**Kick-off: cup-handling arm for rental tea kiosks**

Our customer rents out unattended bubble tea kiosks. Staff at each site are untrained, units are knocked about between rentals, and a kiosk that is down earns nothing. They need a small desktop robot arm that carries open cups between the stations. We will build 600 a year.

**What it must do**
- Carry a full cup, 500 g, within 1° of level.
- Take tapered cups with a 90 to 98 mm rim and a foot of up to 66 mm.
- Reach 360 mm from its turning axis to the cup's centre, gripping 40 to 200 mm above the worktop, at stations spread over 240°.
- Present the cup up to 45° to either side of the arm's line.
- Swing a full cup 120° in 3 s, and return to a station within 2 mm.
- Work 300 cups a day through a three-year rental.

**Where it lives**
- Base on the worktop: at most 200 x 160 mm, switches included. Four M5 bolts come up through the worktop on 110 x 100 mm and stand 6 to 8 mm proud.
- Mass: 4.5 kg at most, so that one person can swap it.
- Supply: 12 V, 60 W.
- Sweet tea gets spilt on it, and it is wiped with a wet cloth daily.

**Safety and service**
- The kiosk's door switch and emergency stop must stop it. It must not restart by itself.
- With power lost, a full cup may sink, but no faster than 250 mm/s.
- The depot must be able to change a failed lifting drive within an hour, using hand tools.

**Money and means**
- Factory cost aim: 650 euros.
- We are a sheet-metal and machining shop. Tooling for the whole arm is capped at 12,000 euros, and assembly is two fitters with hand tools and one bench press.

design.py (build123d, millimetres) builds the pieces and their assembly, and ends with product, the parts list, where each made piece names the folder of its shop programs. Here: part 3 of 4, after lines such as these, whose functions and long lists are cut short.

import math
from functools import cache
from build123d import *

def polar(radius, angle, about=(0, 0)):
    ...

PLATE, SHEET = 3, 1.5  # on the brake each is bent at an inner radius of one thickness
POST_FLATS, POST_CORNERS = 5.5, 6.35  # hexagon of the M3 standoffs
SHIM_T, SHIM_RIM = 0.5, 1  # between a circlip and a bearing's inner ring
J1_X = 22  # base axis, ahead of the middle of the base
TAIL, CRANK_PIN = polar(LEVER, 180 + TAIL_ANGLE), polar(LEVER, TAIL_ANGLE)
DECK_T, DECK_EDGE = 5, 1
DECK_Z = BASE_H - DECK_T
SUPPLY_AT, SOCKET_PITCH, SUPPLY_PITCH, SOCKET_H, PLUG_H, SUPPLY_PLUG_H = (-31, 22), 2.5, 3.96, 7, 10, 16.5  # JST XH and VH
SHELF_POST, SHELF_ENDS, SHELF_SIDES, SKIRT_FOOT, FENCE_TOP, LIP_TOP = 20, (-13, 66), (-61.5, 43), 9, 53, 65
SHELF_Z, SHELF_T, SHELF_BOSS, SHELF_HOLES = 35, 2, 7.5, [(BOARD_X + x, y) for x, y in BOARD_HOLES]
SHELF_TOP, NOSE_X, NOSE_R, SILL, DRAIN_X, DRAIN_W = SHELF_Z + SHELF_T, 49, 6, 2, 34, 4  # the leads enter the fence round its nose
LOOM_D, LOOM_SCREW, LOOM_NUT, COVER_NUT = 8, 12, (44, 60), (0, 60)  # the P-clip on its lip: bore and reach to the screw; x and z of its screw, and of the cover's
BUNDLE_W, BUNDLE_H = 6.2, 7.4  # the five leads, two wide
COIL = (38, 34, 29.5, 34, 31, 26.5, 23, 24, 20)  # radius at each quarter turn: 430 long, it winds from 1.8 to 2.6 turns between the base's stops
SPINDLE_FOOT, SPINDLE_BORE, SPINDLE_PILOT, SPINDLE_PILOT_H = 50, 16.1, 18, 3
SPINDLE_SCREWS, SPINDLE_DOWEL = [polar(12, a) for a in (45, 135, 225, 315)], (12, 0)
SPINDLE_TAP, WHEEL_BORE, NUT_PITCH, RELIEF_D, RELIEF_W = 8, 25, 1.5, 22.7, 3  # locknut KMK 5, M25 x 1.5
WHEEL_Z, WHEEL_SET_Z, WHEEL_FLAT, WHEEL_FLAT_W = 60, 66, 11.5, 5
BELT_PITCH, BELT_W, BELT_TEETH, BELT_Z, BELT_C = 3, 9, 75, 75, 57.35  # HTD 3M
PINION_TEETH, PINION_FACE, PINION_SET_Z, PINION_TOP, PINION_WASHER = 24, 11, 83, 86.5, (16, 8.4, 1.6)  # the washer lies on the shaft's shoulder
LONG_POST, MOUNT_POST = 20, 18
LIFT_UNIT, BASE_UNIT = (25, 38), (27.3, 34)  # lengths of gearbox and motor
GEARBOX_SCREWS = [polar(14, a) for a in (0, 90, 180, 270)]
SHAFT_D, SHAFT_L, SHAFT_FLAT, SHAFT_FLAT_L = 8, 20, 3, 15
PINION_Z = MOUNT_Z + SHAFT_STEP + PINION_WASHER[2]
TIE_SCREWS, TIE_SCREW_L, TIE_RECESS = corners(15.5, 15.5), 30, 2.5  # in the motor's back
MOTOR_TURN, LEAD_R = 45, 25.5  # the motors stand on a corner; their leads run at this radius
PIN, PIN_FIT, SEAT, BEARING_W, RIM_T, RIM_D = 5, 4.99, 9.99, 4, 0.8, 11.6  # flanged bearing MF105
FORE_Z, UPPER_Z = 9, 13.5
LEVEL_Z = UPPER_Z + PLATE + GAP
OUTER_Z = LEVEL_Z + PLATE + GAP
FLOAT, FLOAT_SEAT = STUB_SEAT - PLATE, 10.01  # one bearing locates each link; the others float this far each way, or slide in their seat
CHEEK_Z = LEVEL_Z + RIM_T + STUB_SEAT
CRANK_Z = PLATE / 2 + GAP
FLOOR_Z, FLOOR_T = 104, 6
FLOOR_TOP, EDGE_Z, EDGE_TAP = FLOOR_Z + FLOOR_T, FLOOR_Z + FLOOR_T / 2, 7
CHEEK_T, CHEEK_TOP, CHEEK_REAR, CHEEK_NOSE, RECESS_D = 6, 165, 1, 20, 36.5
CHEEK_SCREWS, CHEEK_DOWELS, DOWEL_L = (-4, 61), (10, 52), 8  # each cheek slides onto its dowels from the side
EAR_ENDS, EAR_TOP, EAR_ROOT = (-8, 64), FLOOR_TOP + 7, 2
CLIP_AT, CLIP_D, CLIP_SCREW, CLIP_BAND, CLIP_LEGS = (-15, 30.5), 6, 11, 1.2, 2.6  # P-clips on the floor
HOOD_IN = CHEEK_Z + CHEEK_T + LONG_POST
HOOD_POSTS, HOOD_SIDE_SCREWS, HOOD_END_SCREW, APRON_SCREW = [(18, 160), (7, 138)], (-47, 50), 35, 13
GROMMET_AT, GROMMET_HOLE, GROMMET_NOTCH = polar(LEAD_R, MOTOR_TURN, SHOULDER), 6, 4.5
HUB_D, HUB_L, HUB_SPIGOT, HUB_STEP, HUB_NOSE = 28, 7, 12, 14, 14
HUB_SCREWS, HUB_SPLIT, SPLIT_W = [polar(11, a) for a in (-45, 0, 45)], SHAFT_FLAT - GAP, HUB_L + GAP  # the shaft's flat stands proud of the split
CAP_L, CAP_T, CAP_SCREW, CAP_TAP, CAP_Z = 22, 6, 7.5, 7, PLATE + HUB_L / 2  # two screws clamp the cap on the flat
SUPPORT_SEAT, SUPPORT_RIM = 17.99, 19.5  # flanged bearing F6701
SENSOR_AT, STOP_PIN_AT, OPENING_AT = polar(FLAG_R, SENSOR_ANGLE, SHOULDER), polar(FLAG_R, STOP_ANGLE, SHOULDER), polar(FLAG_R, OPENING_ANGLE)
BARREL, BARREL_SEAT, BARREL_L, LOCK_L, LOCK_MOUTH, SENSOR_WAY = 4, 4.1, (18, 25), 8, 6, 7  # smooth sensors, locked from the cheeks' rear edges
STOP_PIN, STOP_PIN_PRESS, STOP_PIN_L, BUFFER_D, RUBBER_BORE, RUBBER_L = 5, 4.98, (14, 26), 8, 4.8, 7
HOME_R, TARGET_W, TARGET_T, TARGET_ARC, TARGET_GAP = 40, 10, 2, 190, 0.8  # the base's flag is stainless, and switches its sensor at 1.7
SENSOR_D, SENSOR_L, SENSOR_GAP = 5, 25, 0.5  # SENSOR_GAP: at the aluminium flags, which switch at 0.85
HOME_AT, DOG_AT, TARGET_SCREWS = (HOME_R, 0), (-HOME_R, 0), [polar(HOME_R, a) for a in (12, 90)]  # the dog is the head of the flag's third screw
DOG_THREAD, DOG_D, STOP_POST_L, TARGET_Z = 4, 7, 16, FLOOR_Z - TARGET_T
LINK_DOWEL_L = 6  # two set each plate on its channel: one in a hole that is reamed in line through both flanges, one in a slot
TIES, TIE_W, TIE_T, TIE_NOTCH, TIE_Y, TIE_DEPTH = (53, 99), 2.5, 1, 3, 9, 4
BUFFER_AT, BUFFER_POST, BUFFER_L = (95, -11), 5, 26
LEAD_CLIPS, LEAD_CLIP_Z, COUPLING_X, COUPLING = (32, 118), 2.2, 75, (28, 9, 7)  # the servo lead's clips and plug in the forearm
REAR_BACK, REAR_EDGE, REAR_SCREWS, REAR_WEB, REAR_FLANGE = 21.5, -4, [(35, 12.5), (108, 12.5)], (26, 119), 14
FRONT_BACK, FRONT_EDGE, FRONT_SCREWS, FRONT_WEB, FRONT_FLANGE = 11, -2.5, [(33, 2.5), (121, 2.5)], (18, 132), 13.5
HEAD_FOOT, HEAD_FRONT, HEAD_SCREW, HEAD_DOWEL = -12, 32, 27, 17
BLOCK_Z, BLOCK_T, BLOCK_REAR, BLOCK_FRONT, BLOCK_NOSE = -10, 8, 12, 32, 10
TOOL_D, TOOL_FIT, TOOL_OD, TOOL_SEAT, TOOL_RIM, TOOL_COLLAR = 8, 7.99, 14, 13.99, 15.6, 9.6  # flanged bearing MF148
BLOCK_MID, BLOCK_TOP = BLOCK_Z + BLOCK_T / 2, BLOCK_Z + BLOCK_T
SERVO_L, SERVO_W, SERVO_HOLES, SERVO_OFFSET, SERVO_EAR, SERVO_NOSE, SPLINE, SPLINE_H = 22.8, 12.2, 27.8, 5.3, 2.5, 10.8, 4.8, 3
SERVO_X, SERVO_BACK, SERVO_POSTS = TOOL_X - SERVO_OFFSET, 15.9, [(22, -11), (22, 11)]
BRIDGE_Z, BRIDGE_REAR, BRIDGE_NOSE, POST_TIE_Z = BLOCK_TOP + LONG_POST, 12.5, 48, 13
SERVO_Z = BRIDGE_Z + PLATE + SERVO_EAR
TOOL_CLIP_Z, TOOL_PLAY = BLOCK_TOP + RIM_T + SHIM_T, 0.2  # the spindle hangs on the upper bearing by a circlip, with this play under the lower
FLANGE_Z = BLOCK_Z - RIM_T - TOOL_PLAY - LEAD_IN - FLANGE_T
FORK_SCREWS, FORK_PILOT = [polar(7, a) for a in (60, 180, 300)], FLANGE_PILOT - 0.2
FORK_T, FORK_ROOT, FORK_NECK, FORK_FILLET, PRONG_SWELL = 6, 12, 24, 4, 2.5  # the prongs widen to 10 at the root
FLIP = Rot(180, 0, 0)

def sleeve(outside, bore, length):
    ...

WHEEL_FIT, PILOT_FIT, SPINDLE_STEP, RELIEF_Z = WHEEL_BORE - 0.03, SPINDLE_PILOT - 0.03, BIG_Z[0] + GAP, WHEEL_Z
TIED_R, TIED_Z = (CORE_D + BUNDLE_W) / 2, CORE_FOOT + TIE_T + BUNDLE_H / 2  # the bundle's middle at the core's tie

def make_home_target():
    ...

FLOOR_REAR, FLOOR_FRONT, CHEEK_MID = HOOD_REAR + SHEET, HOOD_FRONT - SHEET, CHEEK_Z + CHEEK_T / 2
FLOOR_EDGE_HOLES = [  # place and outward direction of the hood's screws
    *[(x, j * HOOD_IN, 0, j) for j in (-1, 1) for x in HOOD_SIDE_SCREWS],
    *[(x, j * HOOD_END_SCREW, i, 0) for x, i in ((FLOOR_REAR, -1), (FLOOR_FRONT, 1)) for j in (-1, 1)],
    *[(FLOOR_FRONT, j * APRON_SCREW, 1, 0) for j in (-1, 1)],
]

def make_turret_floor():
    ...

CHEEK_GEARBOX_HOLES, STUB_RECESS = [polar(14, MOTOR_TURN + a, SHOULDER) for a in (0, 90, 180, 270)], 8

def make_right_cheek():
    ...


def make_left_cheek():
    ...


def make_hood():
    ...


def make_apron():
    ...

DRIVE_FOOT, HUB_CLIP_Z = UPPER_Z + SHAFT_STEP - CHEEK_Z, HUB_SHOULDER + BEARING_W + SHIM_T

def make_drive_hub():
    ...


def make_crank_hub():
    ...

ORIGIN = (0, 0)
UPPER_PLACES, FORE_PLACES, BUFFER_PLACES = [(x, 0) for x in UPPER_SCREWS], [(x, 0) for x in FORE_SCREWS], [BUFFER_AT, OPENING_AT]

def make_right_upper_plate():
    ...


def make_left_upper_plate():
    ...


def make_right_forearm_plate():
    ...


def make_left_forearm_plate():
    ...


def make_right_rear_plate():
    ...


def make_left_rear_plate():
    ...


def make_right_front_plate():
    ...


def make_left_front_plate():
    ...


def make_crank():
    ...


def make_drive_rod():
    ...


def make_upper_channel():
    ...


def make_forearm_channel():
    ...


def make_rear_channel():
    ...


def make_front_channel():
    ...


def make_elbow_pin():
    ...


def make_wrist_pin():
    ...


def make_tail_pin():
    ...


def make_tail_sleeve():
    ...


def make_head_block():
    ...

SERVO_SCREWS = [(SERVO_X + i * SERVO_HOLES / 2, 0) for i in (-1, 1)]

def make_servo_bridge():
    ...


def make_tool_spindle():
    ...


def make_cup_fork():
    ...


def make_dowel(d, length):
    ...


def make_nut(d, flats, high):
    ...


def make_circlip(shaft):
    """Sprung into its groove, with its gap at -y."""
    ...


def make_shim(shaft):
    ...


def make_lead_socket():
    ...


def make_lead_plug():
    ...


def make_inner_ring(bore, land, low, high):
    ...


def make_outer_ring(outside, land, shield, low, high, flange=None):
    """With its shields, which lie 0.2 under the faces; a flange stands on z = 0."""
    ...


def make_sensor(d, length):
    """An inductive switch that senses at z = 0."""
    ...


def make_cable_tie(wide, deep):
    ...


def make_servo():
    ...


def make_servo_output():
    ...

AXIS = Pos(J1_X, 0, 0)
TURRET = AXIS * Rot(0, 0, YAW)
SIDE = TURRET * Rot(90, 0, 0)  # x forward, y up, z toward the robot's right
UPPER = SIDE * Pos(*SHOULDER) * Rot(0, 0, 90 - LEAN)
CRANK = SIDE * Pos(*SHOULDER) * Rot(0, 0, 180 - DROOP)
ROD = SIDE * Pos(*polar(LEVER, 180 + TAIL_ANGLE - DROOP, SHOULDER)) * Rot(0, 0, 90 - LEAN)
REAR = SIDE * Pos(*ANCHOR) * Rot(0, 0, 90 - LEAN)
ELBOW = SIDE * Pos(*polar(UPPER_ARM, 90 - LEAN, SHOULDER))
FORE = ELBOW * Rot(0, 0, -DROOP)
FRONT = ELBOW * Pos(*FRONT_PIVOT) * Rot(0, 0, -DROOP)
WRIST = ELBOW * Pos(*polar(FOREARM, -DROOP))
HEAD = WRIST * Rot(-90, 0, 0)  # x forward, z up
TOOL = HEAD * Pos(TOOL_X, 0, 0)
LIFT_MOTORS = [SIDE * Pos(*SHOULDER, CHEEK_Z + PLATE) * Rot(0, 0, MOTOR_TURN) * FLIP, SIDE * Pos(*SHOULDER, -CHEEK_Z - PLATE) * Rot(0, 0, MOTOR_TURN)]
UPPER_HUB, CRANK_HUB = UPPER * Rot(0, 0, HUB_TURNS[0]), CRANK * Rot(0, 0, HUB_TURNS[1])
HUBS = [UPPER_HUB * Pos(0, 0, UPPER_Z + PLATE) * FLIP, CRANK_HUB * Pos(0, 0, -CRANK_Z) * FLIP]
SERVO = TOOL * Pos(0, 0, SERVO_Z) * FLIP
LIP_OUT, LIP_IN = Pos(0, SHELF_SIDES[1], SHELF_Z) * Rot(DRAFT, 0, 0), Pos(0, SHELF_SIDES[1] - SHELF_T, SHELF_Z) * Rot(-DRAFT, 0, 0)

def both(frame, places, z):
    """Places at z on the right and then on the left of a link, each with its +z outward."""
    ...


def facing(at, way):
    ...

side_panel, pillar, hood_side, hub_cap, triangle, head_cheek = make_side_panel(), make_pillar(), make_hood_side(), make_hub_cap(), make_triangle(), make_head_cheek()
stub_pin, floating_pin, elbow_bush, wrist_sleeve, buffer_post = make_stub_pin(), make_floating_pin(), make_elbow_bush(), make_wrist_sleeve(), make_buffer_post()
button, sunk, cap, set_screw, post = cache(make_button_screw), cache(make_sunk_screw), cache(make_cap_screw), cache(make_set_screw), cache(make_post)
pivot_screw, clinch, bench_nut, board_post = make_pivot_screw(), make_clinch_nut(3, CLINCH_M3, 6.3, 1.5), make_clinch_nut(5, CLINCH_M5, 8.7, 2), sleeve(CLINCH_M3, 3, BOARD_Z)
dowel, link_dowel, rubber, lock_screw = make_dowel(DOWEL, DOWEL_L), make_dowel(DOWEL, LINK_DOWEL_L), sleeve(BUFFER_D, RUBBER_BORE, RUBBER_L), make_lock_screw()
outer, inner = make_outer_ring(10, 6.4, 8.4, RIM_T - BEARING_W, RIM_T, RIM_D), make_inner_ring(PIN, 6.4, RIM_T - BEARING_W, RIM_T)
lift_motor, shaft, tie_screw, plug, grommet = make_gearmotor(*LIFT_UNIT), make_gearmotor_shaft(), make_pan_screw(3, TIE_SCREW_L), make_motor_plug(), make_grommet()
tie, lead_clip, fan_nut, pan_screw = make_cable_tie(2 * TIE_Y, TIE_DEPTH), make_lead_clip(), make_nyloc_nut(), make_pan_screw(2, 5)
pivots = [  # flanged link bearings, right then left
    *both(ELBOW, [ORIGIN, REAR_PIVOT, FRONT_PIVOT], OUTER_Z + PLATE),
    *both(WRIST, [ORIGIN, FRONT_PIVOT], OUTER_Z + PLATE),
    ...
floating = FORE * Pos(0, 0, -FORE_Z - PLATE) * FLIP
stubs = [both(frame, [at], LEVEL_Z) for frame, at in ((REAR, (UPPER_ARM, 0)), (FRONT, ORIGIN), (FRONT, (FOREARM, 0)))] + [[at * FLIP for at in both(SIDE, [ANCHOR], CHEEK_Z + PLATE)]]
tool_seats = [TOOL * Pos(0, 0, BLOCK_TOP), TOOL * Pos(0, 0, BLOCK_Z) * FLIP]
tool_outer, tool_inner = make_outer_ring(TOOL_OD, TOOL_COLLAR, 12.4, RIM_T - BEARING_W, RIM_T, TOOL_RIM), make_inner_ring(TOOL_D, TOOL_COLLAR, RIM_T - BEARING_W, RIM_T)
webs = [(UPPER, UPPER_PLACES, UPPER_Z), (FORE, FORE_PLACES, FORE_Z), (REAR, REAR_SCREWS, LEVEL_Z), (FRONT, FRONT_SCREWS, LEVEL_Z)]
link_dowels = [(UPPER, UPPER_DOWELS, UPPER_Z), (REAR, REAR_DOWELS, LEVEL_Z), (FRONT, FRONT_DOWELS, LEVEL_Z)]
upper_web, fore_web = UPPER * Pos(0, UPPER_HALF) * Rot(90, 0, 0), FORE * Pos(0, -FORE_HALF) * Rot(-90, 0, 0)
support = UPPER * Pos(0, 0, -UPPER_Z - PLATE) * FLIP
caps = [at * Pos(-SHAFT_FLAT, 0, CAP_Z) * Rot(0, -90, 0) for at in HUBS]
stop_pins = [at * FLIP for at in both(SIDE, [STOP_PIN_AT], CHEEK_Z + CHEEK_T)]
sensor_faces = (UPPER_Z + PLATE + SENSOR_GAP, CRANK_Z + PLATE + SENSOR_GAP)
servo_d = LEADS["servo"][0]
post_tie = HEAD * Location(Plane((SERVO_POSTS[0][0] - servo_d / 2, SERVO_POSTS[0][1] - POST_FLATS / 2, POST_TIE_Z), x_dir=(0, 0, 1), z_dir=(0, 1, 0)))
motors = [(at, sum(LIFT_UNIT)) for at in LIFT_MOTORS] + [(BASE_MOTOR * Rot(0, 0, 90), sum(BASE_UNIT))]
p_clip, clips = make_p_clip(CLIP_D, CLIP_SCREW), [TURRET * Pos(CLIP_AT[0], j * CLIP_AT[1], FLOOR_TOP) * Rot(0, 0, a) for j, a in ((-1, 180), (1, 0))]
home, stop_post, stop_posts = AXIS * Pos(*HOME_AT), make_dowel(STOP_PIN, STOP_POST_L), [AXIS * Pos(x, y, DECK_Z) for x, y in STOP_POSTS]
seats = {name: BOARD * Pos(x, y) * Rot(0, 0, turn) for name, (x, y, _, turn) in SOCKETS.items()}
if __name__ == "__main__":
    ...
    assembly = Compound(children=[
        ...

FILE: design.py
        home * Pos(0, 0, TARGET_Z - TARGET_GAP) * FLIP * make_sensor(SENSOR_D, SENSOR_L),  # Base sensor-1
        home * Pos(0, 0, DECK_Z) * FLIP * make_nut(SENSOR_D, 8, 2.5),  # Sensor nut-1

        TURRET * Pos(0, 0, FLOOR_Z) * make_turret_floor(),  # Turret floor-1
        *[TURRET * Pos(x, y, FLOOR_TOP) * cap(3, 12) for x, y in SPINDLE_SCREWS],  # Spindle screw
        TURRET * Pos(0, 0, TARGET_Z) * make_home_target(),  # Home target-1
        *[TURRET * Pos(x, y, FLOOR_TOP) * sunk(8) for x, y in TARGET_SCREWS],  # Target screw
        TURRET * Pos(*DOG_AT, TARGET_Z) * FLIP * cap(DOG_THREAD, 8),  # Stop screw-1
        TURRET * Pos(*SPINDLE_DOWEL, FLOOR_Z - DOWEL_L / 2) * dowel,  # Dowel-1
        *[TURRET * Pos(x, j * CHEEK_MID, FLOOR_TOP - DOWEL_L / 2) * dowel for j in (-1, 1) for x in CHEEK_DOWELS],  # Dowel
        *[TURRET * Pos(x, j * CHEEK_MID, EAR_TOP) * cap(3, 12) for j in (-1, 1) for x in CHEEK_SCREWS],  # Cheek screw
        *[at * p_clip for at in clips],  # Cable clip
        *[at * Pos(0, CLIP_SCREW, CLIP_LEGS) * button(4, 8) for at in clips],  # Clip screw
        SIDE * Pos(0, 0, CHEEK_Z) * make_right_cheek(),  # Right cheek-1
        SIDE * Pos(0, 0, -CHEEK_Z) * make_left_cheek(),  # Left cheek-1
        *[at * lift_motor for at in LIFT_MOTORS],  # Lift gearmotor
        *[at * Pos(x, y, TIE_RECESS - length) * FLIP * tie_screw for at, length in motors for x, y in TIE_SCREWS],  # Tie screw
        UPPER_HUB * Pos(0, 0, CHEEK_Z + PLATE) * FLIP * shaft,  # Lift gearmotor shaft-1
        CRANK_HUB * Pos(0, 0, -CHEEK_Z - PLATE) * shaft,  # Lift gearmotor shaft-2
        *[at * Pos(LEAD_R, 0, 4 - length) * plug for at, length in motors],  # Motor plug
        *[at * FLIP * button(3, 8) for at in both(SIDE, CHEEK_GEARBOX_HOLES, CHEEK_Z)],  # Gearbox screw
        SIDE * Pos(*SENSOR_AT, sensor_faces[0]) * make_sensor(BARREL, BARREL_L[0]),  # Shoulder sensor-1
        SIDE * Pos(*SENSOR_AT, -sensor_faces[1]) * FLIP * make_sensor(BARREL, BARREL_L[1]),  # Crank sensor-1
        *[at * Pos(-BARREL / 2, 0) * Rot(0, -90, 0) * lock_screw for at in both(SIDE, [SENSOR_AT], CHEEK_MID)],  # Sensor screw
        stop_pins[0] * make_dowel(STOP_PIN, STOP_PIN_L[0]),  # Shoulder stop pin-1
        stop_pins[1] * make_dowel(STOP_PIN, STOP_PIN_L[1]),  # Crank stop pin-1
        *[at * Pos(0, 0, length - RUBBER_L) * rubber for at, length in zip(stop_pins, STOP_PIN_L)],  # Stop rubber
        *[at * post(LONG_POST, 6) for at in both(SIDE, HOOD_POSTS, CHEEK_Z + CHEEK_T)],  # Hood post
        *[SIDE * Pos(0, 0, z) * hood_side for z in (HOOD_IN, -HOOD_IN - SHEET)],  # Hood side
        *[at * grommet for at in both(SIDE, [GROMMET_AT], HOOD_IN + SHEET)],  # Grommet
        *[at * button(3, 6) for at in both(SIDE, HOOD_POSTS, HOOD_IN + SHEET)],  # Hood post screw
        SIDE * make_hood(),  # Hood-1
        TURRET * Location(Plane((FLOOR_FRONT, 0, 0), x_dir=(0, 1, 0), z_dir=(1, 0, 0))) * make_apron(),  # Apron-1
        *[TURRET * facing((x + i * SHEET, y + j * SHEET, EDGE_Z), (i, j, 0)) * button(3, 6) for x, y, i, j in FLOOR_EDGE_HOLES],  # Hood screw

        HUBS[0] * make_drive_hub(),  # Drive hub-1
        HUBS[1] * make_crank_hub(),  # Crank hub-1
        *[at * Pos(x, y) * FLIP * button(3, 8) for at in HUBS for x, y in HUB_SCREWS],  # Hub screw
        *[at * hub_cap for at in caps],  # Hub cap
        *[at * Pos(0, j * CAP_SCREW, CAP_T) * cap(3, 12) for at in caps for j in (-1, 1)],  # Cap screw
        support * make_outer_ring(18, HUB_STEP, 16.4, RIM_T - BEARING_W, RIM_T, SUPPORT_RIM),  # Support bearing outer-1
        support * make_inner_ring(HUB_SPIGOT, HUB_STEP, RIM_T - BEARING_W, RIM_T),  # Support bearing inner-1
        HUBS[1] * Pos(0, 0, HUB_CLIP_Z - SHIM_T) * make_shim(HUB_SPIGOT),  # Hub shim-1
        HUBS[1] * Pos(0, 0, HUB_CLIP_Z) * make_circlip(HUB_SPIGOT),  # Hub circlip-1
        UPPER * Pos(0, 0, UPPER_Z) * make_right_upper_plate(),  # Right upper plate-1
        UPPER * Pos(0, 0, -UPPER_Z) * make_left_upper_plate(),  # Left upper plate-1
        upper_web * make_upper_channel(),  # Upper channel-1
        *[upper_web * Pos(x, 0) * tie for x in TIES],  # Cable tie
        *[UPPER * Pos(*at) * buffer_post for at in BUFFER_PLACES],  # Buffer post
        UPPER * Pos(*BUFFER_AT, -BUFFER_L / 2) * sleeve(BUFFER_D, BUFFER_POST, BUFFER_L),  # Buffer-1
        UPPER * Pos(*OPENING_AT, -RUBBER_L) * rubber,  # Stop rubber-3
        *[at * Pos(0, 0, STOP_POST_L - RUBBER_L) * rubber for at in stop_posts],  # Stop rubber
        *[at * cap(3, 8) for at in both(UPPER, BUFFER_PLACES, UPPER_Z + PLATE)],  # Buffer screw
        *[at * elbow_bush for at in both(ELBOW, [ORIGIN], UPPER_Z + PLATE)],  # Elbow bush
        ELBOW * make_elbow_pin(),  # Elbow pin-1
        CRANK * Pos(0, 0, -CRANK_Z - PLATE) * make_crank(),  # Crank-1
        ROD * Pos(0, 0, -PLATE / 2) * make_drive_rod(),  # Drive rod-1
        FORE * Pos(0, 0, FORE_Z) * make_right_forearm_plate(),  # Right forearm plate-1
        FORE * Pos(0, 0, -FORE_Z) * make_left_forearm_plate(),  # Left forearm plate-1
        fore_web * make_forearm_channel(),  # Forearm channel-1
        *[fore_web * Pos(x, 0, SHEET) * lead_clip for x in LEAD_CLIPS],  # Lead clip
        fore_web * Pos(COUPLING_X, 0, SHEET) * make_lead_socket(),  # Lead socket-1
        fore_web * Pos(COUPLING_X, 0, SHEET) * make_lead_plug(),  # Lead plug-1
        FORE * Pos(*TAIL) * make_tail_pin(),  # Tail pin-1
        FORE * Pos(*TAIL, PLATE / 2 + RIM_T) * make_tail_sleeve(),  # Tail sleeve-1
        WRIST * make_wrist_pin(),  # Wrist pin-1
        *[at * wrist_sleeve for at in both(WRIST, [ORIGIN], FORE_Z + PLATE)],  # Wrist sleeve
        REAR * Pos(0, 0, LEVEL_Z) * make_right_rear_plate(),  # Right rear plate-1
        REAR * Pos(0, 0, -LEVEL_Z) * make_left_rear_plate(),  # Left rear plate-1
        REAR * Pos(0, REAR_BACK) * Rot(90, 0, 0) * make_rear_channel(),  # Rear channel-1
        FRONT * Pos(0, 0, LEVEL_Z) * make_right_front_plate(),  # Right front plate-1

        FRONT * Pos(0, 0, -LEVEL_Z) * make_left_front_plate(),  # Left front plate-1
        FRONT * Pos(0, FRONT_BACK) * Rot(90, 0, 0) * make_front_channel(),  # Front channel-1
        *[ELBOW * Pos(0, 0, z) * triangle for z in (OUTER_Z, -OUTER_Z - PLATE)],  # Triangle
        *[at * FLIP * clinch for frame, places, z in webs for at in both(frame, places, z - SHEET)],  # Link nut
        *[at * sunk(6) for frame, places, z in webs for at in both(frame, places, z + PLATE)],  # Link screw
        *[at * link_dowel for frame, places, z in link_dowels for at in both(frame, places, z + PLATE - LINK_DOWEL_L)],  # Link dowel
        *[right * stub_pin for right, _ in stubs[:3]],  # Stub pin
        *[left * floating_pin for _, left in stubs],  # Floating pin
        stubs[3][0] * floating_pin,  # Floating pin-5
        ROD * Pos(0, 0, -CRANK_Z - PLATE) * floating_pin,  # Floating pin-6
        *[at * outer for at in pivots],  # Link bearing outer
        *[at * inner for at in pivots],  # Link bearing inner
        floating * make_outer_ring(10, 6.4, 8.4, RIM_T - BEARING_W, RIM_T),  # Floating bearing outer-1
        floating * inner,  # Floating bearing inner-1
        *[at * Pos(0, 0, RIM_T + FLOAT * (k in (5, 6, 10, 11))) * pivot_screw for k, at in enumerate(pivots[:10] + pivots[13:14], 1)],  # Pivot screw
        *[at * pivot_screw for at in both(FORE, [TAIL], FORE_Z + PLATE)],  # Pivot screw

        *[WRIST * Pos(0, 0, z) * head_cheek for z in (OUTER_Z, -OUTER_Z - PLATE)],  # Head cheek
        HEAD * Pos(0, 0, BLOCK_Z) * make_head_block(),  # Head block-1
        *[at * dowel for at in both(WRIST, [(HEAD_DOWEL, BLOCK_MID)], OUTER_Z + PLATE - DOWEL_L)],  # Dowel
        *[at * button(3, 8) for at in both(WRIST, [(HEAD_SCREW, BLOCK_MID)], OUTER_Z + PLATE)],  # Head screw
        *[HEAD * Pos(x, y, BLOCK_TOP) * post(LONG_POST, 6) for x, y in SERVO_POSTS],  # Servo post
        post_tie * make_cable_tie(POST_CORNERS + servo_d, POST_FLATS),  # Post tie-1
        HEAD * Pos(0, 0, BRIDGE_Z) * make_servo_bridge(),  # Servo bridge-1
        *[HEAD * Pos(x, y, BRIDGE_Z + PLATE) * button(3, 8) for x, y in SERVO_POSTS],  # Bridge screw
        SERVO * make_servo(),  # Servo-1
        SERVO * make_servo_output(),  # Servo output-1
        *[HEAD * Pos(x, y, SERVO_Z) * pan_screw for x, y in SERVO_SCREWS],  # Servo screw
        TOOL * Pos(0, 0, TOOL_CLIP_Z - SHIM_T) * make_shim(TOOL_D),  # Tool shim-1
        TOOL * Pos(0, 0, TOOL_CLIP_Z) * make_circlip(TOOL_D),  # Tool circlip-1
        *[at * tool_outer for at in tool_seats],  # Tool bearing outer
        *[at * tool_inner for at in tool_seats],  # Tool bearing inner
        TOOL * make_tool_spindle(),  # Tool spindle-1
        TOOL * Pos(0, 0, FLANGE_Z - FORK_T) * make_cup_fork(),  # Cup fork-1
        *[TOOL * Pos(x, y, FLANGE_Z - FORK_T) * FLIP * button(3, 10) for x, y in FORK_SCREWS],  # Fork screw
    ])

    def n(name, *numbers):
        """Copies of a piece: single numbers, or (first, last)."""
        return [f"{name}-{k}" for item in numbers or (1,) for k in (range(item[0], item[1] + 1) if isinstance(item, tuple) else (item,))]

    def one(*names):
        return [f"{name}-1" for name in names]

    def point(frame, x=0, y=0, z=0):
        return [round(v, 4) for v in (frame * Pos(x, y, z)).position]

    def way(frame, x=0, y=0, z=0):
        return [round(b - a, 6) for a, b in zip(frame.position, (frame * Pos(x, y, z)).position)]

    def thread(male, d, start, end, pitch=None):
        return {"male": male, "d": d, "pitch": pitch or {2: 0.4, 3: 0.5, 4: 0.7, 5: 0.8}[d], "from": list(start), "to": list(end)}

    def motor_threads(lengths):
        seat = TIE_RECESS - sum(lengths)
        return [thread(False, 3, (x, y, 0), (x, y, -7)) for x, y in GEARBOX_SCREWS] + [thread(False, 3, (x, y, seat), (x, y, seat + TIE_SCREW_L + 1.5)) for x, y in TIE_SCREWS]

    def made(material, finish, *names, **more):
        return {name: {"folder": name.lower().replace(" ", "_"), "material": material, "finish": finish, **more} for name in names}

    def bought(what, *names, **more):
        return {name: {"bought": what, **more} for name in names}

    def standoffs(length, grams, *names):
        threads = [thread(True, 3, (0, 0, 0), (0, 0, -6)), thread(False, 3, (0, 0, length), (0, 0, length - 7))]
        return bought(f"male-female hexagon standoff M3 x {length} + 6, brass", *names, material="brass", finish="brass", grams=grams, threads=threads)

    def put(copies, direction=None, travel=30):
        return {"put": copies, "from": direction, "travel": travel} if direction else {"put": copies}

    def group(name, steps, direction=None, travel=30):
        return [{"group": name, "steps": steps}, put(["@" + name], direction, travel)]

    def bearing(k, kind="Link"):
        return n(f"{kind} bearing outer", k) + n(f"{kind} bearing inner", k)

    def hinge(name, on, moves, frame, at=ORIGIN, axis=None, **more):
        return {"name": name, "type": "hinge", "on": on, "moves": moves, "at": point(frame, *at), "axis": axis or LEFT, **more}

    UP, DOWN, RIGHT, LEFT, AHEAD, BACK = [0, 0, 1], [0, 0, -1], way(SIDE, z=1), way(SIDE, z=-1), way(SIDE, 1), way(SIDE, -1)
    BENT, CUT, STAINLESS, STEEL = "aluminium 5052-H32", "aluminium 6061-T6", "stainless steel 303", "free-cutting steel 11SMnPb30"
    SILVER, BLACK, BRIGHT, DARK = "#b9bab6 anodised aluminium", "#17181c paint", "stainless steel", "blackened steel"
    LIFT = "NEMA 17 stepper gearmotor 42 x 38, 1.5 A, 1.5 ohm, 2.8 mH at most, planetary gearbox 10:1, shouldered shaft, 3.6 N m at the output"  # its motor holds 0.40 N m
    TURN = "NEMA 17 stepper gearmotor 42 x 34, 1.3 A, planetary gearbox 5.18:1, shouldered shaft, 1.2 N m at the output"  # its motor holds 0.26 N m
    MICRO = "waterproof digital micro servo 23 x 12 x 27, IP67, steel gears, 5 V 1.5 A, 0.5 N m"
    CONNECTORS = {"Two-way": "JST XH, 2 ways, 3 A", "Three-way": "JST XH, 3 ways, 3 A", "Four-way": "JST XH, 4 ways, 3 A", "Five-way": "JST XH, 5 ways, 3 A", "Supply": "JST VH, 2 ways, 10 A", "Servo": "Molex Micro-Fit 3.0, 3 ways, 5 A"}
    board_sockets = n("Three-way socket", (1, 3)) + n("Four-way socket", (1, 4)) + one("Two-way socket", "Five-way socket", "Supply socket", "Servo socket")
    board_plugs = [name.replace("socket", "plug") for name in board_sockets]
    case_plugs = n("Four-way plug", 4) + one("Two-way plug", "Five-way plug", "Supply plug")
    deck_plugs = [name for name in board_plugs if name not in case_plugs]
    steel = {"material": "bearing steel", "finish": "ground steel"}

    pieces = {
        **made(BENT, BLACK, "Tray", "Side panel", "Rear panel", "Front panel"),
        **made(CUT, BLACK, "Deck"),
        **made(BENT, SILVER, "Hood", "Hood side", "Apron", "Upper channel", "Forearm channel", "Rear channel", "Front channel"),
        **made(CUT, SILVER, "Right upper plate", "Left upper plate", "Right forearm plate", "Left forearm plate", "Right rear plate", "Left rear plate", "Right front plate", "Left front plate"),
        **made(CUT, SILVER, "Triangle", "Crank", "Drive rod", "Head cheek", "Head block", "Servo bridge", "Right cheek", "Left cheek", "Turret floor"),
        **made(BENT, "aluminium", "Socket cover"),
        **made("ABS V0", "black plastic", "Cable shelf", "Cable reel"),
        **made("foam", "black rubber", "Deck gasket"),  # closed-cell EPDM, self-adhesive
        **made(CUT, "aluminium", "Pillar", "Bearing housing", "Inner spacer", "Outer spacer", "Buffer post"),
        **made("stainless steel 304", BRIGHT, "Bearing retainer", "Motor mount", "Home target"),
        **made(STEEL, DARK, "Spindle", "Drive hub", "Crank hub"),
        **made("steel C45", DARK, "Hub cap"),
        **made(STAINLESS, BRIGHT, "Stub pin", "Floating pin", "Elbow pin", "Wrist pin", "Tail pin", "Elbow bush", "Wrist sleeve", "Tail sleeve", "Tool spindle"),
        **made("PC", "clear", "Cup fork"),
        **made("FR4", "green", "Controller board"),
        **bought("ISO7380 M3x6", "Case screw", "Cover screw", "Hood screw", finish=BRIGHT),
        **bought("ISO7380 M3x6", "Hood post screw", finish=DARK),
        **bought("ISO7380 M3x8", "Base gearbox screw", "Gearbox screw", "Hub screw", "Head screw", "Bridge screw", finish=DARK),
        **bought("ISO7380 M3x10", "Fork screw", finish=BRIGHT),
        **bought("ISO7380 M4x8", "Clip screw", "Loom screw", finish=DARK),
        **bought("ISO7380 M3x16", "Housing screw", finish=DARK),
        **bought("ISO7380 M4x12", "Deck screw", finish=BRIGHT),
        **bought("ISO10642 M3x6", "Link screw", finish="#6b6c6e paint"),
        **bought("ISO10642 M3x8", "Target screw", finish=DARK),
        **bought("ISO10642 M3x10", "Tray screw", "Post screw", "Shelf screw", finish=DARK),
        **bought("ISO10642 M3x20", "Fan screw", finish=DARK),
        **bought("ISO4762 M3x12", "Cheek screw", "Spindle screw", "Cap screw"),
        **bought("ISO4762 M4x8", "Stop screw"),
        **bought("ISO4762 M3x8", "Buffer screw", finish=DARK),
        **bought("ISO7045 M2x5", "Servo screw"),
        **bought("ISO7045 M3x30", "Tie screw"),
        # Set screws, hub screws and the screws of links and head go in with medium threadlocker, which no join names
        **bought("ISO4026 M4x6", "Large pulley screw"),
        **bought("ISO4026 M3x5", "Small pulley screw"),
        **bought("ISO4026 M3x4", "Small pulley side screw"),
        **bought("set screw with nylon tip M3 x 8, socket 1.5", "Sensor screw", material="steel", finish=DARK, grams=0.3, threads=[thread(True, 3, (0, 0, 0.75), (0, 0, LOCK_L))]),
        **bought("button screw with collar, ISO 7380-2, M3 x 6, with locking patch", "Pivot screw", "Mount screw", material="stainless steel 304", finish=BRIGHT, grams=0.6, threads=[thread(True, 3, (0, 0, 0), (0, 0, -6))]),
        **bought("ISO2338 3x8", "Dowel"),
        **bought("ISO2338 3x6", "Link dowel"),
        **bought("ISO2338 5x14", "Shoulder stop pin"),
        **bought("ISO2338 5x16", "Stop post"),
        **bought("ISO2338 5x26", "Crank stop pin"),
        **bought("ISO10511 M3", "Fan nut"),
        **bought("ISO4035 M5x0.5", "Sensor nut"),
        **bought("CLINCH M3", "Case nut", "Link nut", "Cover nut"),
        **bought("CLINCH M4", "Shelf nut"),
        **bought("ISO7089 M8", "Pulley washer"),
        **bought("shaft circlip DIN 471 8 x 0.8, groove 7.6 x 0.9", "Tool circlip", material="spring steel", finish=DARK, grams=0.24, flexible=True),
        **bought("shaft circlip DIN 471 12 x 1, groove 11.5 x 1.1", "Hub circlip", material="spring steel", finish=DARK, grams=0.5, flexible=True),
        **bought("inner-ring shim 8 x 10 x 0.5, stainless", "Tool shim", material="stainless steel 304", finish=BRIGHT, grams=0.11),
        **bought("inner-ring shim 12 x 14 x 0.5, stainless", "Hub shim", material="stainless steel 304", finish=BRIGHT, grams=0.16),
        **bought("CLINCH M5", "Bench nut"),
        **bought("STANDOFF M3x10", "Board post"),
        **bought("hexagon standoff M3 x 18, female-female, brass", "Mount post", material="brass", finish="brass", grams=3.2, threads=[thread(False, 3, (0, 0, 0), (0, 0, 7)), thread(False, 3, (0, 0, MOUNT_POST), (0, 0, MOUNT_POST - 7))]),
        **standoffs(LONG_POST, 4.3, "Hood post", "Servo post"),
        **standoffs(SHELF_POST, 4.3, "Shelf post"),
        **bought("shaft locknut KMK 5 with locking insert, M25 x 1.5, 38 across, 9 thick", "Spindle nut", material="steel", finish="zinc steel", grams=40, threads=[thread(False, WHEEL_BORE, (0, 0, 0), (0, 0, -9), NUT_PITCH)]),
        **bought("flanged ball bearing MF148-2RS, 8 x 14 x 4", "Tool bearing outer", **steel, grams=1.5),
        **bought("flanged ball bearing MF148-2RS, 8 x 14 x 4", "Tool bearing inner", **steel, grams=0.7),
        **bought("flanged ball bearing MF105-2RS, 5 x 10 x 4", "Link bearing outer", **steel, grams=1),
        **bought("flanged ball bearing MF105-2RS, 5 x 10 x 4", "Link bearing inner", **steel, grams=0.4),
        **bought("ball bearing MR105-2RS, 5 x 10 x 4", "Floating bearing outer", **steel, grams=0.9),
        **bought("ball bearing MR105-2RS, 5 x 10 x 4", "Floating bearing inner", **steel, grams=0.4),
        **bought("flanged ball bearing F6701-2RS, 12 x 18 x 4", "Support bearing outer", **steel, grams=2.2),
        **bought("flanged ball bearing F6701-2RS, 12 x 18 x 4", "Support bearing inner", **steel, grams=1.2),
        **bought("ball bearing 6806-2RS, 30 x 42 x 7", "Base bearing outer", **steel, grams=15),
        **bought("ball bearing 6806-2RS, 30 x 42 x 7", "Base bearing inner", **steel, grams=10),
        **bought(LIFT, "Lift gearmotor", material="steel", finish="#141519 paint", grams=428, threads=motor_threads(LIFT_UNIT)),
        **bought(LIFT, "Lift gearmotor shaft", material="steel", finish="ground steel", grams=15),
        **bought(TURN, "Base gearmotor", material="steel", finish="#141519 paint", grams=369, threads=motor_threads(BASE_UNIT)),
        **bought(TURN, "Base gearmotor shaft", material="steel", finish="ground steel", grams=15),
        **bought("keyed plug JST PH, 6 ways, 2 A", "Motor plug", material="PA6", finish="black plastic", grams=0.3),
        **{f"{name} {part}": {"bought": f"keyed {part} {kind}", "material": "PA6", "finish": "white plastic"} for name, kind in CONNECTORS.items() for part in ("socket", "plug")},
        **bought("sealed in-line socket JST JWPF, 3 ways, 3 A, on an adhesive pad", "Lead socket", material="PBT-GF30", finish="black plastic", grams=1.4),
        **bought("sealed in-line plug JST JWPF, 3 ways, 3 A", "Lead plug", material="PBT-GF30", finish="black plastic", grams=1),
        **bought(MICRO, "Servo", material="PA6-GF30", finish="#a9aaa8 plastic", grams=19),
        **bought(MICRO, "Servo output", material="stainless steel 303", finish=BRIGHT, grams=1, threads=[thread(False, 2, (0, 0, SERVO_NOSE + SPLINE_H), (0, 0, SERVO_NOSE + SPLINE_H - 4.5))]),
        **bought("timing pulley HTD 3M, 24 teeth, 9 mm belt, no flanges, D bore 8, hub faced and tapped M3 twice to order", "Small pulley", material="aluminium 6061", finish="aluminium", grams=11.5, threads=[
            thread(False, 3, (-SHAFT_FLAT, 0, PINION_SET_Z - PINION_Z), (-8, 0, PINION_SET_Z - PINION_Z)), thread(False, 3, (0, -SHAFT_D / 2, PINION_SET_Z - PINION_Z), (0, -8, PINION_SET_Z - PINION_Z))]),
        **bought("timing pulley HTD 3M, 48 teeth, 9 mm belt, two flanges, bored 25 and faced to order", "Large pulley", material="aluminium 6061", finish="aluminium", grams=50, threads=[thread(False, 4, (12.5, 0, WHEEL_SET_Z - WHEEL_Z), (19, 0, WHEEL_SET_Z - WHEEL_Z))]),
        **bought(f"timing belt round-tooth {BELT_PITCH} mm, {BELT_W} wide, endless, {BELT_TEETH * BELT_PITCH} long, {BELT_TEETH} teeth", "Belt", material="rubber", finish="black rubber", grams=4.4, flexible=True),  # works at 81 N; the rated torque pulls 65
        **bought("inductive proximity sensor M5 x 25, range 2.5 mm, NPN, 10 to 30 V", "Base sensor", material="stainless steel 303", finish=BRIGHT, grams=3, threads=[thread(True, SENSOR_D, (0, 0, 0), (0, 0, SENSOR_L), 0.5)]),
        **bought("inductive proximity sensor, smooth barrel 4 x 18, range 2.5 mm, NPN, 10 to 30 V", "Shoulder sensor", material="stainless steel 303", finish=BRIGHT, grams=1.5),
        **bought("inductive proximity sensor, smooth barrel 4 x 25, range 2.5 mm, NPN, 10 to 30 V", "Crank sensor", material="stainless steel 303", finish=BRIGHT, grams=2),
        **bought("rubber grommet for a 6 mm hole, 6 x 4, 1.5 mm panel", "Grommet", material="rubber", finish="black rubber", grams=0.3),
        **bought("nylon tube 16 x 14, 55 long, cable bush", "Cable liner", material="PA6", finish="white plastic", grams=2.9),
        **bought("self-adhesive closed-cell EPDM foam tape 3 x 2, 164 long", "Seam strip", material="foam", finish="black rubber", grams=0.15),
        **bought("slit rubber sealing insert 14 with collar, five holes of 2.4 to 3.5", "Cable seal", material="rubber NBR", finish="black rubber", grams=1.1),
        **bought("nylon P-clip 8 mm, 10 wide, M4, black", "Loom clip", material="PA6", finish="black plastic", grams=0.75, flexible=True),
        **bought("self-adhesive cable clip 10 x 10 for a lead of 2.5, nylon", "Lead clip", material="PA6", finish="black plastic", grams=0.2),
        **bought("nylon P-clip 6 mm, 10 wide, M4, black", "Cable clip", material="PA6", finish="black plastic", grams=0.65, flexible=True),
        **bought("stepper driver module DRV8825 with heat sink, 8 to 45 V, 2.2 A a phase", "Stepper driver", material="aluminium 6063", finish="aluminium", grams=3.5),
        **bought("rubber tube 5 x 8, 26 long", "Buffer", material="rubber NBR", finish="black rubber", grams=1),
        **bought("rubber tube 4.8 x 8, 7 long", "Stop rubber", material="rubber NBR", finish="black rubber", grams=0.3),
        **bought("cable tie 2.5 x 100, nylon, 80 N", "Cable tie", "Post tie", "Reel tie", material="PA6", finish="black plastic", grams=0.2, flexible=True),
        **bought("rectangular rocker switch 21 x 15, cut-out 19.2 x 13, 1-pole, 10 A", "Power switch", material="PA6", finish="black plastic", grams=4),
        **bought("DC barrel socket, panel 5.5 x 2.5, M12, 24 V 7 A", "Power socket", material="PA6-GF30", finish="black plastic", grams=2.6, threads=[thread(True, 12, (0, 0, 0), (0, 0, -14), 1)]),
        **bought("USB-C panel socket, M16, with lead", "USB socket", material="PA6-GF30", finish="black plastic", grams=5, threads=[thread(True, 16, (0, 0, 0), (0, 0, -15), 1)]),
        **bought("panel push button 16 mm, latching, flush, 1 NC, 3 A", "Stop button", material="stainless steel 303", finish="#5a1512 paint", grams=12, threads=[thread(True, 16, (0, 0, 0), (0, 0, -19), 1)]),
        **bought("two-pole panel jack 3.5 mm for the door switch, M8, 12 V 1 A", "Door socket", material="PA6-GF30", finish="black plastic", grams=1, threads=[thread(True, 8, (0, 0, 0), (0, 0, -8), 0.75)]),
        **bought("hex lock nut M12x1, 15 across flats, 2.5 high", "Power socket nut", material="brass", finish="nickel", grams=1.2, threads=[thread(False, 12, (0, 0, 0), (0, 0, 2.5), 1)]),
        **bought("hex lock nut M16x1, 19 across flats, 2.5 high", "Panel nut", material="brass", finish="nickel", grams=2.3, threads=[thread(False, 16, (0, 0, 0), (0, 0, 2.5), 1)]),
        **bought("hex lock nut M8x0.75, 10 across flats, 2 high", "Door socket nut", material="brass", finish="nickel", grams=0.6, threads=[thread(False, 8, (0, 0, 0), (0, 0, 2), 0.75)]),
        **bought("axial fan 40 x 40 x 10, 12 V 1 W, 11 m3/h", "Fan", material="PBT-GF30", finish="black plastic", grams=17),
        **bought("frame of a 40 mm fan filter", "Filter frame", material="ABS", finish="black plastic", grams=2),
        **bought("washable filter pad 44 x 44 x 3, open-cell foam, 45 ppi", "Filter pad", material="foam", finish="black rubber", grams=0.2),
        **bought("snap-on cover of a 40 mm fan filter", "Filter cover", material="ABS", finish="black plastic", grams=2.4),
    }

    pieces["Deck"]["threads"] = [thread(False, SENSOR_D, (J1_X + HOME_R, 0, 0), (J1_X + HOME_R, 0, DECK_T), 0.5)]
    pieces["Spindle"]["threads"] = [thread(True, WHEEL_BORE, (0, 0, SPINDLE_FOOT), (0, 0, RELIEF_Z), NUT_PITCH)]

    bodies = {
        "base": one("Tray"),
        "base motor": one("Base gearmotor shaft", "Pulley washer", "Small pulley", "Small pulley screw", "Small pulley side screw"),
        "turret": one("Turret floor", "Spindle", "Cable liner", "Cable reel", "Reel tie", "Cable seal", "Inner spacer", "Large pulley", "Large pulley screw", "Spindle nut", "Home target", "Stop screw", "Right cheek", "Left cheek", "Hood", "Apron")
        + one("Shoulder sensor", "Crank sensor", "Shoulder stop pin", "Crank stop pin") + n("Stop rubber", 1, 2) + n("Sensor screw", 1, 2) + n("Target screw", 1, 2) + n("Floating pin", 4, 5) + n("Link bearing inner", 12, 13)
        + n("Base bearing inner", 1, 2) + n("Spindle screw", (1, 4)) + n("Dowel", (1, 5)) + n("Cheek screw", (1, 4)) + n("Cable clip", 1, 2) + n("Clip screw", 1, 2) + n("Lift gearmotor", 1, 2) + n("Tie screw", (1, 8)) + n("Motor plug", 1, 2)
        + n("Gearbox screw", (1, 8)) + n("Hood post", (1, 4)) + n("Hood side", 1, 2) + n("Grommet", 1, 2) + n("Hood post screw", (1, 4)) + n("Hood screw", (1, 10)),
        "upper arm": one("Right upper plate", "Left upper plate", "Upper channel", "Drive hub", "Hub cap", "Lift gearmotor shaft", "Support bearing outer", "Floating bearing inner", "Buffer", "Elbow pin")
        + n("Hub screw", (1, 3)) + n("Cap screw", 1, 2) + n("Cable tie", 1, 2) + n("Buffer post", 1, 2) + n("Stop rubber", 3) + n("Buffer screw", (1, 4)) + n("Elbow bush", 1, 2)
        + n("Link nut", (1, 4)) + n("Link screw", (1, 4)) + n("Link dowel", (1, 4)) + n("Link bearing inner", 1, 4, 11) + n("Pivot screw", 1, 4),
        "crank": one("Crank", "Crank hub", "Support bearing inner", "Hub shim", "Hub circlip") + n("Hub cap", 2) + n("Cap screw", 3, 4) + n("Lift gearmotor shaft", 2) + n("Hub screw", (4, 6)) + n("Floating pin", 6) + n("Link bearing inner", 14) + n("Pivot screw", 11),
        "drive rod": one("Drive rod") + n("Link bearing outer", 14, 15),
        "forearm": one("Right forearm plate", "Left forearm plate", "Forearm channel", "Tail pin", "Tail sleeve", "Wrist pin", "Floating bearing outer", "Lead socket", "Lead plug") + n("Lead clip", 1, 2)
        + n("Wrist sleeve", 1, 2) + n("Link nut", (5, 10)) + n("Link screw", (5, 10)) + n("Link bearing outer", 11) + n("Link bearing inner", 7, 9, 15) + n("Pivot screw", 7, 9, 12, 13),
        "rear link": one("Right rear plate", "Left rear plate", "Rear channel", "Stub pin", "Floating pin") + n("Link nut", (11, 14)) + n("Link screw", (11, 14)) + n("Link dowel", (5, 8))
        + n("Link bearing outer", 12, 13) + n("Link bearing inner", 2, 5) + n("Pivot screw", 2, 5),
        "right triangle": n("Triangle", 1) + n("Link bearing outer", (1, 3)),
        "left triangle": n("Triangle", 2) + n("Link bearing outer", (4, 6)),
        "front link": one("Right front plate", "Left front plate", "Front channel") + n("Link nut", (15, 18)) + n("Link screw", (15, 18)) + n("Link dowel", (9, 12)) + n("Stub pin", 2, 3) + n("Floating pin", 2, 3)
        + n("Link bearing inner", 3, 6, 8, 10) + n("Pivot screw", 3, 6, 8, 10),
        "head": one("Head block", "Servo bridge", "Servo", "Post tie") + n("Head cheek", 1, 2) + n("Dowel", 6, 7) + n("Head screw", 1, 2) + n("Servo post", 1, 2) + n("Bridge screw", 1, 2) + n("Servo screw", 1, 2)
        + n("Link bearing outer", (7, 10)) + n("Tool bearing outer", 1, 2),
        "fork": one("Cup fork", "Tool spindle", "Servo output", "Tool shim", "Tool circlip") + n("Fork screw", (1, 3)) + n("Tool bearing inner", 1, 2),
    }

    pressed = {
        "Tray-1": n("Bench nut", (1, 4)) + n("Board post", (1, 4)),
        "Rear panel-1": n("Case nut", (1, 3), (7, 9)),
        "Front panel-1": n("Case nut", (4, 6), (10, 12)),
        "Socket cover-1": one("Shelf nut", "Cover nut"),
        "Deck-1": n("Stop post", 1, 2),
        "Stop post-1": n("Stop rubber", 4),
        "Stop post-2": n("Stop rubber", 5),
        "Bearing housing-1": n("Base bearing outer", 1, 2),
        "Spindle-1": n("Base bearing inner", 1, 2) + n("Dowel", 1),
        "Cable liner-1": one("Cable seal"),
        "Turret floor-1": n("Dowel", (2, 5)),
        "Right cheek-1": n("Floating pin", 5) + one("Shoulder stop pin"),
        "Left cheek-1": n("Floating pin", 4) + one("Crank stop pin"),
        "Shoulder stop pin-1": n("Stop rubber", 1),
        "Crank stop pin-1": n("Stop rubber", 2),
        "Buffer post-2": n("Stop rubber", 3),
        "Right upper plate-1": n("Elbow bush", 1) + n("Link dowel", 1, 2),
        "Left upper plate-1": n("Elbow bush", 2) + n("Link dowel", 3, 4) + n("Support bearing outer"),
        "Upper channel-1": n("Link nut", (1, 4)),
        "Forearm channel-1": n("Link nut", (5, 10)),
        "Rear channel-1": n("Link nut", (11, 14)),
        "Front channel-1": n("Link nut", (15, 18)),
        "Crank-1": n("Floating pin", 6),
        "Drive rod-1": n("Link bearing outer", 14, 15),
        "Right forearm plate-1": n("Link bearing outer", 11),
        "Right rear plate-1": n("Link bearing outer", 12) + n("Stub pin", 1) + n("Link dowel", 5, 6),
        "Left rear plate-1": n("Link bearing outer", 13) + n("Floating pin", 1) + n("Link dowel", 7, 8),
        "Right front plate-1": n("Stub pin", 2, 3) + n("Link dowel", 9, 10),
        "Left front plate-1": n("Floating pin", 2, 3) + n("Link dowel", 11, 12),
        "Triangle-1": n("Link bearing outer", (1, 3)),
        "Triangle-2": n("Link bearing outer", (4, 6)),
        "Head cheek-1": n("Link bearing outer", 7, 8),
        "Head cheek-2": n("Link bearing outer", 9, 10),
        "Head block-1": n("Tool bearing outer", 1, 2) + n("Dowel", 6, 7),
    }
    joins = [[copy, host, "press"] for host, copies in pressed.items() for copy in copies]
    joins += [["Power switch-1", "Rear panel-1", "snap"], ["Cable liner-1", "Spindle-1", "glue"], ["Cable reel-1", "Spindle-1", "glue"], ["Post tie-1", "Servo post-1", "tie"], ["Reel tie-1", "Cable reel-1", "tie"]]
    joins += [["Deck gasket-1", "Deck-1", "glue"], ["Seam strip-1", "Tray-1", "glue"], ["Seam strip-2", "Tray-1", "glue"], ["Filter cover-1", "Filter frame-1", "snap"]]
    joins += [[f"Cable tie-{k}", "Upper channel-1", "tie"] for k in (1, 2)] + [[f"Grommet-{k}", f"Hood side-{k}", "snap"] for k in (1, 2)]
    joins += [[copy, "Forearm channel-1", "glue"] for copy in n("Lead clip", 1, 2) + one("Lead socket")]
    joins += [[copy, "Controller board-1", "solder"] for copy in board_sockets + n("Stepper driver", (1, 3))]
    joins += [[a, b, "press"] for a, b in zip(board_plugs + n("Motor plug", (1, 3)) + one("Lead plug"), board_sockets + n("Lift gearmotor", 1, 2) + one("Base gearmotor", "Lead socket"))]

    def web_steps(name, first, count):
        return [put(one(name)), put(n("Link nut", (first, first + count - 1)), LEFT, 2), put(n("Link nut", (first + count, first + 2 * count - 1)), RIGHT, 2)]

    def drive_steps(k, cheek, pin, joint, out, inward):
        return [
            put(one(cheek)), put(n("Floating pin", pin) + one(f"{joint} stop pin"), out), put(n("Stop rubber", k), inward), put(one(f"{joint} sensor"), out), put(n("Hood post", 2 * k - 1, 2 * k), out),
            *group(f"hood side {k}", [put(n("Hood side", k)), put(n("Grommet", k), out, 10)], out),
            put(n("Hood post screw", 2 * k - 1, 2 * k), out),
            *group(f"gearmotor {k}", [put(n("Lift gearmotor", k) + n("Lift gearmotor shaft", k)), put(n("Tie screw", (4 * k - 3, 4 * k)), out, 40), put(n("Motor plug", k), inward, 8)], out, 60),
            put(n("Gearbox screw", (4 * k - 3, 4 * k)), inward),
        ]

    def clamp_steps(k):
        """The cap is tightened with the hub on its shoulder; then the sensor is set on a feeler gauge against its flag, and locked."""
        return [put(n("Hub cap", k), way(caps[k - 1], z=1), 110), put(n("Cap screw", 2 * k - 1, 2 * k), way(caps[k - 1], z=1), 110), put(n("Sensor screw", k), BACK)]

    head_steps = [
        put(one("Head block")), put(n("Dowel", 6), RIGHT), put(n("Dowel", 7), LEFT), put(bearing(1, "Tool"), UP), put(bearing(2, "Tool"), DOWN),
        put(one("Tool spindle"), DOWN), put(one("Tool shim"), UP), put(one("Tool circlip"), UP), put(n("Servo post", 1, 2), UP),
        *group("servo", [put(one("Servo bridge")), put(one("Servo", "Servo output"), UP), put(n("Servo screw", 1, 2), UP)], UP),
        put(n("Bridge screw", 1, 2), UP), {"put": one("Post tie"), "in_place": "tied"},
    ]
    arm_steps = [
        put(one("Left forearm plate")), put(bearing(1, "Floating"), LEFT),
        *group("forearm channel", [
            *web_steps("Forearm channel", 5, 3), put(n("Lead clip", 1, 2) + one("Lead socket"), way(FORE, 0, 1)), {"put": one("Lead plug"), "path": [way(FORE, 12), way(FORE, 0, 30)]},
        ], RIGHT), put(n("Link screw", (8, 10)), LEFT),
        put(one("Elbow pin", "Wrist pin", "Tail pin"), RIGHT), put(n("Pivot screw", 13), LEFT),
        *group("drive rod", [put(one("Drive rod")), put(bearing(14), RIGHT), put(bearing(15), RIGHT)], RIGHT), put(one("Tail sleeve"), RIGHT),
        *group("right forearm plate", [put(one("Right forearm plate")), put(bearing(11), RIGHT)], RIGHT), put(n("Link screw", (5, 7)) + n("Pivot screw", 12), RIGHT),
        *group("crank", [put(one("Crank")), put(n("Floating pin", 6), LEFT), put(one("Crank hub"), LEFT), put(n("Hub screw", (4, 6)), RIGHT)], LEFT), put(n("Pivot screw", 11), RIGHT),
        *group("left upper plate", [put(one("Left upper plate")), put(n("Elbow bush", 2) + n("Link dowel", 3, 4), LEFT), put(one("Support bearing outer", "Support bearing inner"), LEFT)], LEFT),
        put(one("Hub shim"), LEFT), put(one("Hub circlip"), LEFT),
        *group("upper channel", web_steps("Upper channel", 1, 2) + [{"put": n("Cable tie", 1, 2), "in_place": "tied"}], RIGHT, 50), put(n("Link screw", 3, 4), LEFT),
        *group("buffer", [put(n("Buffer post", 1)), put(one("Buffer"), RIGHT)], RIGHT), *group("opening stop", [put(n("Buffer post", 2)), put(n("Stop rubber", 3), LEFT)], RIGHT), put(n("Buffer screw", 3, 4), LEFT),
        *group("right upper plate", [put(one("Right upper plate")), put(n("Elbow bush", 1) + n("Link dowel", 1, 2), RIGHT), put(one("Drive hub"), LEFT), put(n("Hub screw", (1, 3)), RIGHT)], RIGHT),
        put(n("Link screw", 1, 2) + n("Buffer screw", 1, 2), RIGHT), put(n("Wrist sleeve", 1), RIGHT), put(n("Wrist sleeve", 2), LEFT),
        *group("rear link", [
            *web_steps("Rear channel", 11, 2),
            *group("right rear plate", [put(one("Right rear plate")), put(n("Stub pin", 1), LEFT), put(bearing(12) + n("Link dowel", 5, 6), RIGHT)], RIGHT), put(n("Link screw", 11, 12), RIGHT),
            *group("left rear plate", [put(one("Left rear plate")), put(n("Floating pin", 1), RIGHT), put(bearing(13) + n("Link dowel", 7, 8), LEFT)], LEFT), put(n("Link screw", 13, 14), LEFT),
        ], way(REAR, 0, 1), 50),
        *group("front link", [
            *web_steps("Front channel", 15, 2),
            *group("right front plate", [put(one("Right front plate")), put(n("Stub pin", 2, 3) + n("Link dowel", 9, 10), LEFT)], RIGHT), put(n("Link screw", 15, 16), RIGHT),
            *group("left front plate", [put(one("Left front plate")), put(n("Floating pin", 2, 3) + n("Link dowel", 11, 12), RIGHT)], LEFT), put(n("Link screw", 17, 18), LEFT),
        ], way(FRONT, 0, 1), 50),
        *group("right triangle", [put(n("Triangle", 1)), *[put(bearing(k), RIGHT) for k in (1, 2, 3)]], RIGHT), put(n("Pivot screw", (1, 3)), RIGHT),
        *group("left triangle", [put(n("Triangle", 2)), *[put(bearing(k), LEFT) for k in (4, 5, 6)]], LEFT), put(n("Pivot screw", (4, 6)), LEFT),
        *group("left head cheek", [put(n("Head cheek", 2)), put(bearing(9), LEFT), put(bearing(10), LEFT)], LEFT), put(n("Pivot screw", 9, 10), LEFT),
        {"group": "head", "steps": head_steps}, {"put": ["@head"], "path": [way(SIDE, z=3.2), way(SIDE, 50)]}, put(n("Head screw", 2), LEFT),
        *group("right head cheek", [put(n("Head cheek", 1)), put(bearing(7), RIGHT), put(bearing(8), RIGHT)], RIGHT), put(n("Pivot screw", 7, 8) + n("Head screw", 1), RIGHT),
        *group("shoulder drive", drive_steps(1, "Right cheek", 5, "Shoulder", RIGHT, LEFT), RIGHT, 40), *clamp_steps(1),
    ]
    INSIDE, OUTSIDE, NEAR, FAR = [1, 0, 0], [-1, 0, 0], [0, -1, 0], [0, 1, 0]
    deck_steps = [
        put(one("Deck")), put(n("Stop post", 1, 2), UP), put(n("Stop rubber", 4, 5), UP), put(one("Deck gasket"), DOWN),
        put(n("Mount post", (1, 4)), DOWN), put(n("Post screw", (1, 4)), UP), put(one("Base sensor"), DOWN), put(one("Sensor nut"), DOWN),
        *group("bearing cartridge", [  # on the bench press: the inner rings are pushed onto the spindle, then the outer rings into the housing, so that no ball is loaded
            put(one("Spindle")), put(one("Dowel"), UP), put(bearing(2, "Base"), DOWN, 55), put(one("Inner spacer"), DOWN, 50), put(one("Outer spacer"), DOWN, 50), put(bearing(1, "Base"), DOWN, 45),
            put(one("Bearing housing"), DOWN, 55), put(one("Cable liner"), UP, 65),
        ], UP, 50),
        put(one("Bearing retainer"), UP), put(n("Housing screw", (1, 4)), UP),
        put(one("Large pulley"), DOWN, 40), put(one("Spindle nut"), DOWN), put(one("Large pulley screw"), AHEAD), {"put": one("Belt"), "in_place": "wound"},
        *group("base drive", [  # its plain pulley goes up into the belt's loop
            put(one("Base gearmotor", "Base gearmotor shaft")), put(n("Tie screw", (9, 12)), DOWN, 40), put(n("Motor plug", 3), UP, 8), put(one("Motor mount"), UP), put(n("Base gearbox screw", (1, 4)), UP),
            put(one("Pulley washer"), UP), put(one("Small pulley"), UP), put(one("Small pulley screw"), OUTSIDE), put(one("Small pulley side screw"), NEAR),
        ], DOWN),
        put(n("Mount screw", (1, 4)), DOWN), put(one("Cable reel"), DOWN), put(n("Pillar", (1, 4)), DOWN), put(n("Deck screw", (1, 4)), UP),
        *group("turret floor", [
            put(one("Turret floor")), put(n("Dowel", (2, 5)), UP), put(one("Home target"), DOWN), put(one("Stop screw"), DOWN), put(n("Target screw", 1, 2), UP),
        ], UP), put(n("Spindle screw", (1, 4)), UP),
        *group("arm", arm_steps, UP, 70), {"put": n("Cheek screw", 1, 2), "path": [[0, 0, 70], way(SIDE, z=90)]}, put(n("Hood screw", 1, 2), RIGHT),
        # The left cheek is screwed down after its shaft has found the crank's hub, and the hub is clamped last, wherever the shaft ends in it
        *group("crank drive", drive_steps(2, "Left cheek", 4, "Crank", LEFT, RIGHT), LEFT, 40),
        {"put": n("Cheek screw", 3, 4), "path": [[0, 0, 70], way(SIDE, z=-90)]}, put(n("Hood screw", 3, 4), LEFT), *clamp_steps(2),
        # The leads go down the spindle with their plugs on; under the deck they are tied to the reel's core and wound round it
        put(one("Cable seal"), UP, 8), put(n("Cable clip", 1, 2), UP), put(n("Clip screw", 1, 2), UP), {"put": one("Reel tie"), "in_place": "tied"},
    ]
    order = [
        put(one("Tray")), put(n("Bench nut", (1, 4)), UP), put(n("Board post", (1, 4)), DOWN), put(n("Seam strip", 1, 2), UP),
        *group("controller", [put(one("Controller board")), put(board_sockets + n("Stepper driver", (1, 3)), UP)], UP), put(n("Shelf post", (1, 4)), UP),
        *group("rear wall", [
            put(one("Rear panel")), put(n("Case nut", (1, 3)), FAR, 5), put(n("Case nut", (7, 9)), NEAR, 5),
            put(one("Power switch", "Power socket", "USB socket", "Stop button", "Door socket"), OUTSIDE), put(one("Power socket nut", "Door socket nut") + n("Panel nut", 1, 2), INSIDE),
        ], OUTSIDE),
        *group("front wall", [
            put(one("Front panel")), put(n("Case nut", (4, 6)), FAR, 5), put(n("Case nut", (10, 12)), NEAR, 5),
            put(one("Fan"), OUTSIDE), put(one("Filter frame"), INSIDE), put(n("Fan screw", (1, 4)), INSIDE), put(n("Fan nut", (1, 4)), OUTSIDE),
        ], INSIDE),
        put(n("Case screw", 1, 4), NEAR), put(n("Case screw", 7, 10), FAR), put(case_plugs, UP),
        put(one("Cable shelf"), UP, 80), put(n("Shelf screw", (1, 4)), UP),
        # The deck comes down with the arm on it and the coil into its fence; the tray's screws are drawn tight on the foam once the side panels are on
        *group("deck", deck_steps, UP, 90), put(n("Tray screw", (1, 4)), DOWN),
        {"put": deck_plugs, "path": [[0, 0, 30], [0, 40, 0]]},
        {"group": "cover", "steps": [put(one("Socket cover")), put(one("Shelf nut", "Cover nut"), way(LIP_IN, y=-1), 5)]}, {"put": ["@cover"], "path": [way(LIP_IN, z=12), [0, 40, 0]]},
        put(one("Cover screw", "Loom clip"), way(LIP_OUT, y=1)), put(one("Loom screw"), way(LIP_OUT, y=1)),
        put(n("Side panel", 1), NEAR), put(n("Case screw", 2, 3, 5, 6), NEAR), put(n("Side panel", 2), FAR), put(n("Case screw", 8, 9, 11, 12), FAR),
        put(one("Apron"), AHEAD, 20), put(n("Hood screw", 9, 10), AHEAD, 20),
        {"put": one("Hood"), "path": [[0, 0, 78], way(SIDE, -150)]}, put(n("Hood screw", 5, 6), BACK), put(n("Hood screw", 7, 8), AHEAD, 20),
        put(one("Filter pad"), INSIDE), put(one("Filter cover"), INSIDE),
        put(one("Cup fork"), DOWN), put(n("Fork screw", (1, 3)), DOWN),
    ]

    def via(body, frame, at, heading):
        return [body, point(frame, *at), way(frame, *Vector(heading).normalized())]

    def cable(d, *through, finish="black rubber"):
        return {"d": d, "finish": finish, "through": list(through)}

    def fixed(at, heading):
        return via("base", Pos(0, 0, 0), at, heading)

    def plugged(name, heading=DOWN, pin=0, over=0):
        return via("base", seats[name], (0, pin * SOCKET_PITCH, PLUG_H + over), heading)

    # The bundle's way (body, frame, place, bearing, climb): from the clip on the shelf's lip round the fence's nose, inward round the coil, which takes
    # the turret's swing by bending, through the tie on the reel's core, and on into its bell; from the tie upward the leads turn with the spindle
    loom_y, loom_z, coil_z = SHELF_SIDES[1] + LOOM_D / 2 + CLIP_BAND, LOOM_NUT[1] - LOOM_SCREW, SHELF_TOP + BUNDLE_H / 2
    mouth_x, radii = SHELF_ENDS[1] - SHELF_T - BUNDLE_W / 2, (COIL[0] + 10, *COIL, TIED_R - 4)
    loom = [("base", Pos(0, 0, 0), (LOOM_NUT[0] + x, loom_y, loom_z), 0, 0) for x in (-5, 5)] + [("base", Pos(0, 0, 0), (mouth_x, loom_y + NOSE_X - mouth_x, loom_z - 1), -90, -8)]
    loom += [("base", AXIS, (*polar(r, -90 * k), coil_z + (k == len(COIL) - 1)), -90 * (k + 1) - math.degrees((radii[k] - radii[k + 2]) / (math.pi * r)), 0) for k, r in enumerate(COIL)]
    loom += [("turret", TURRET, (TIED_R, 0, TIED_Z), -90, 0), ("turret", TURRET, (1, -8, 43), 138, 13), ("turret", TURRET, (-1, 2, 80), 56, 105)]
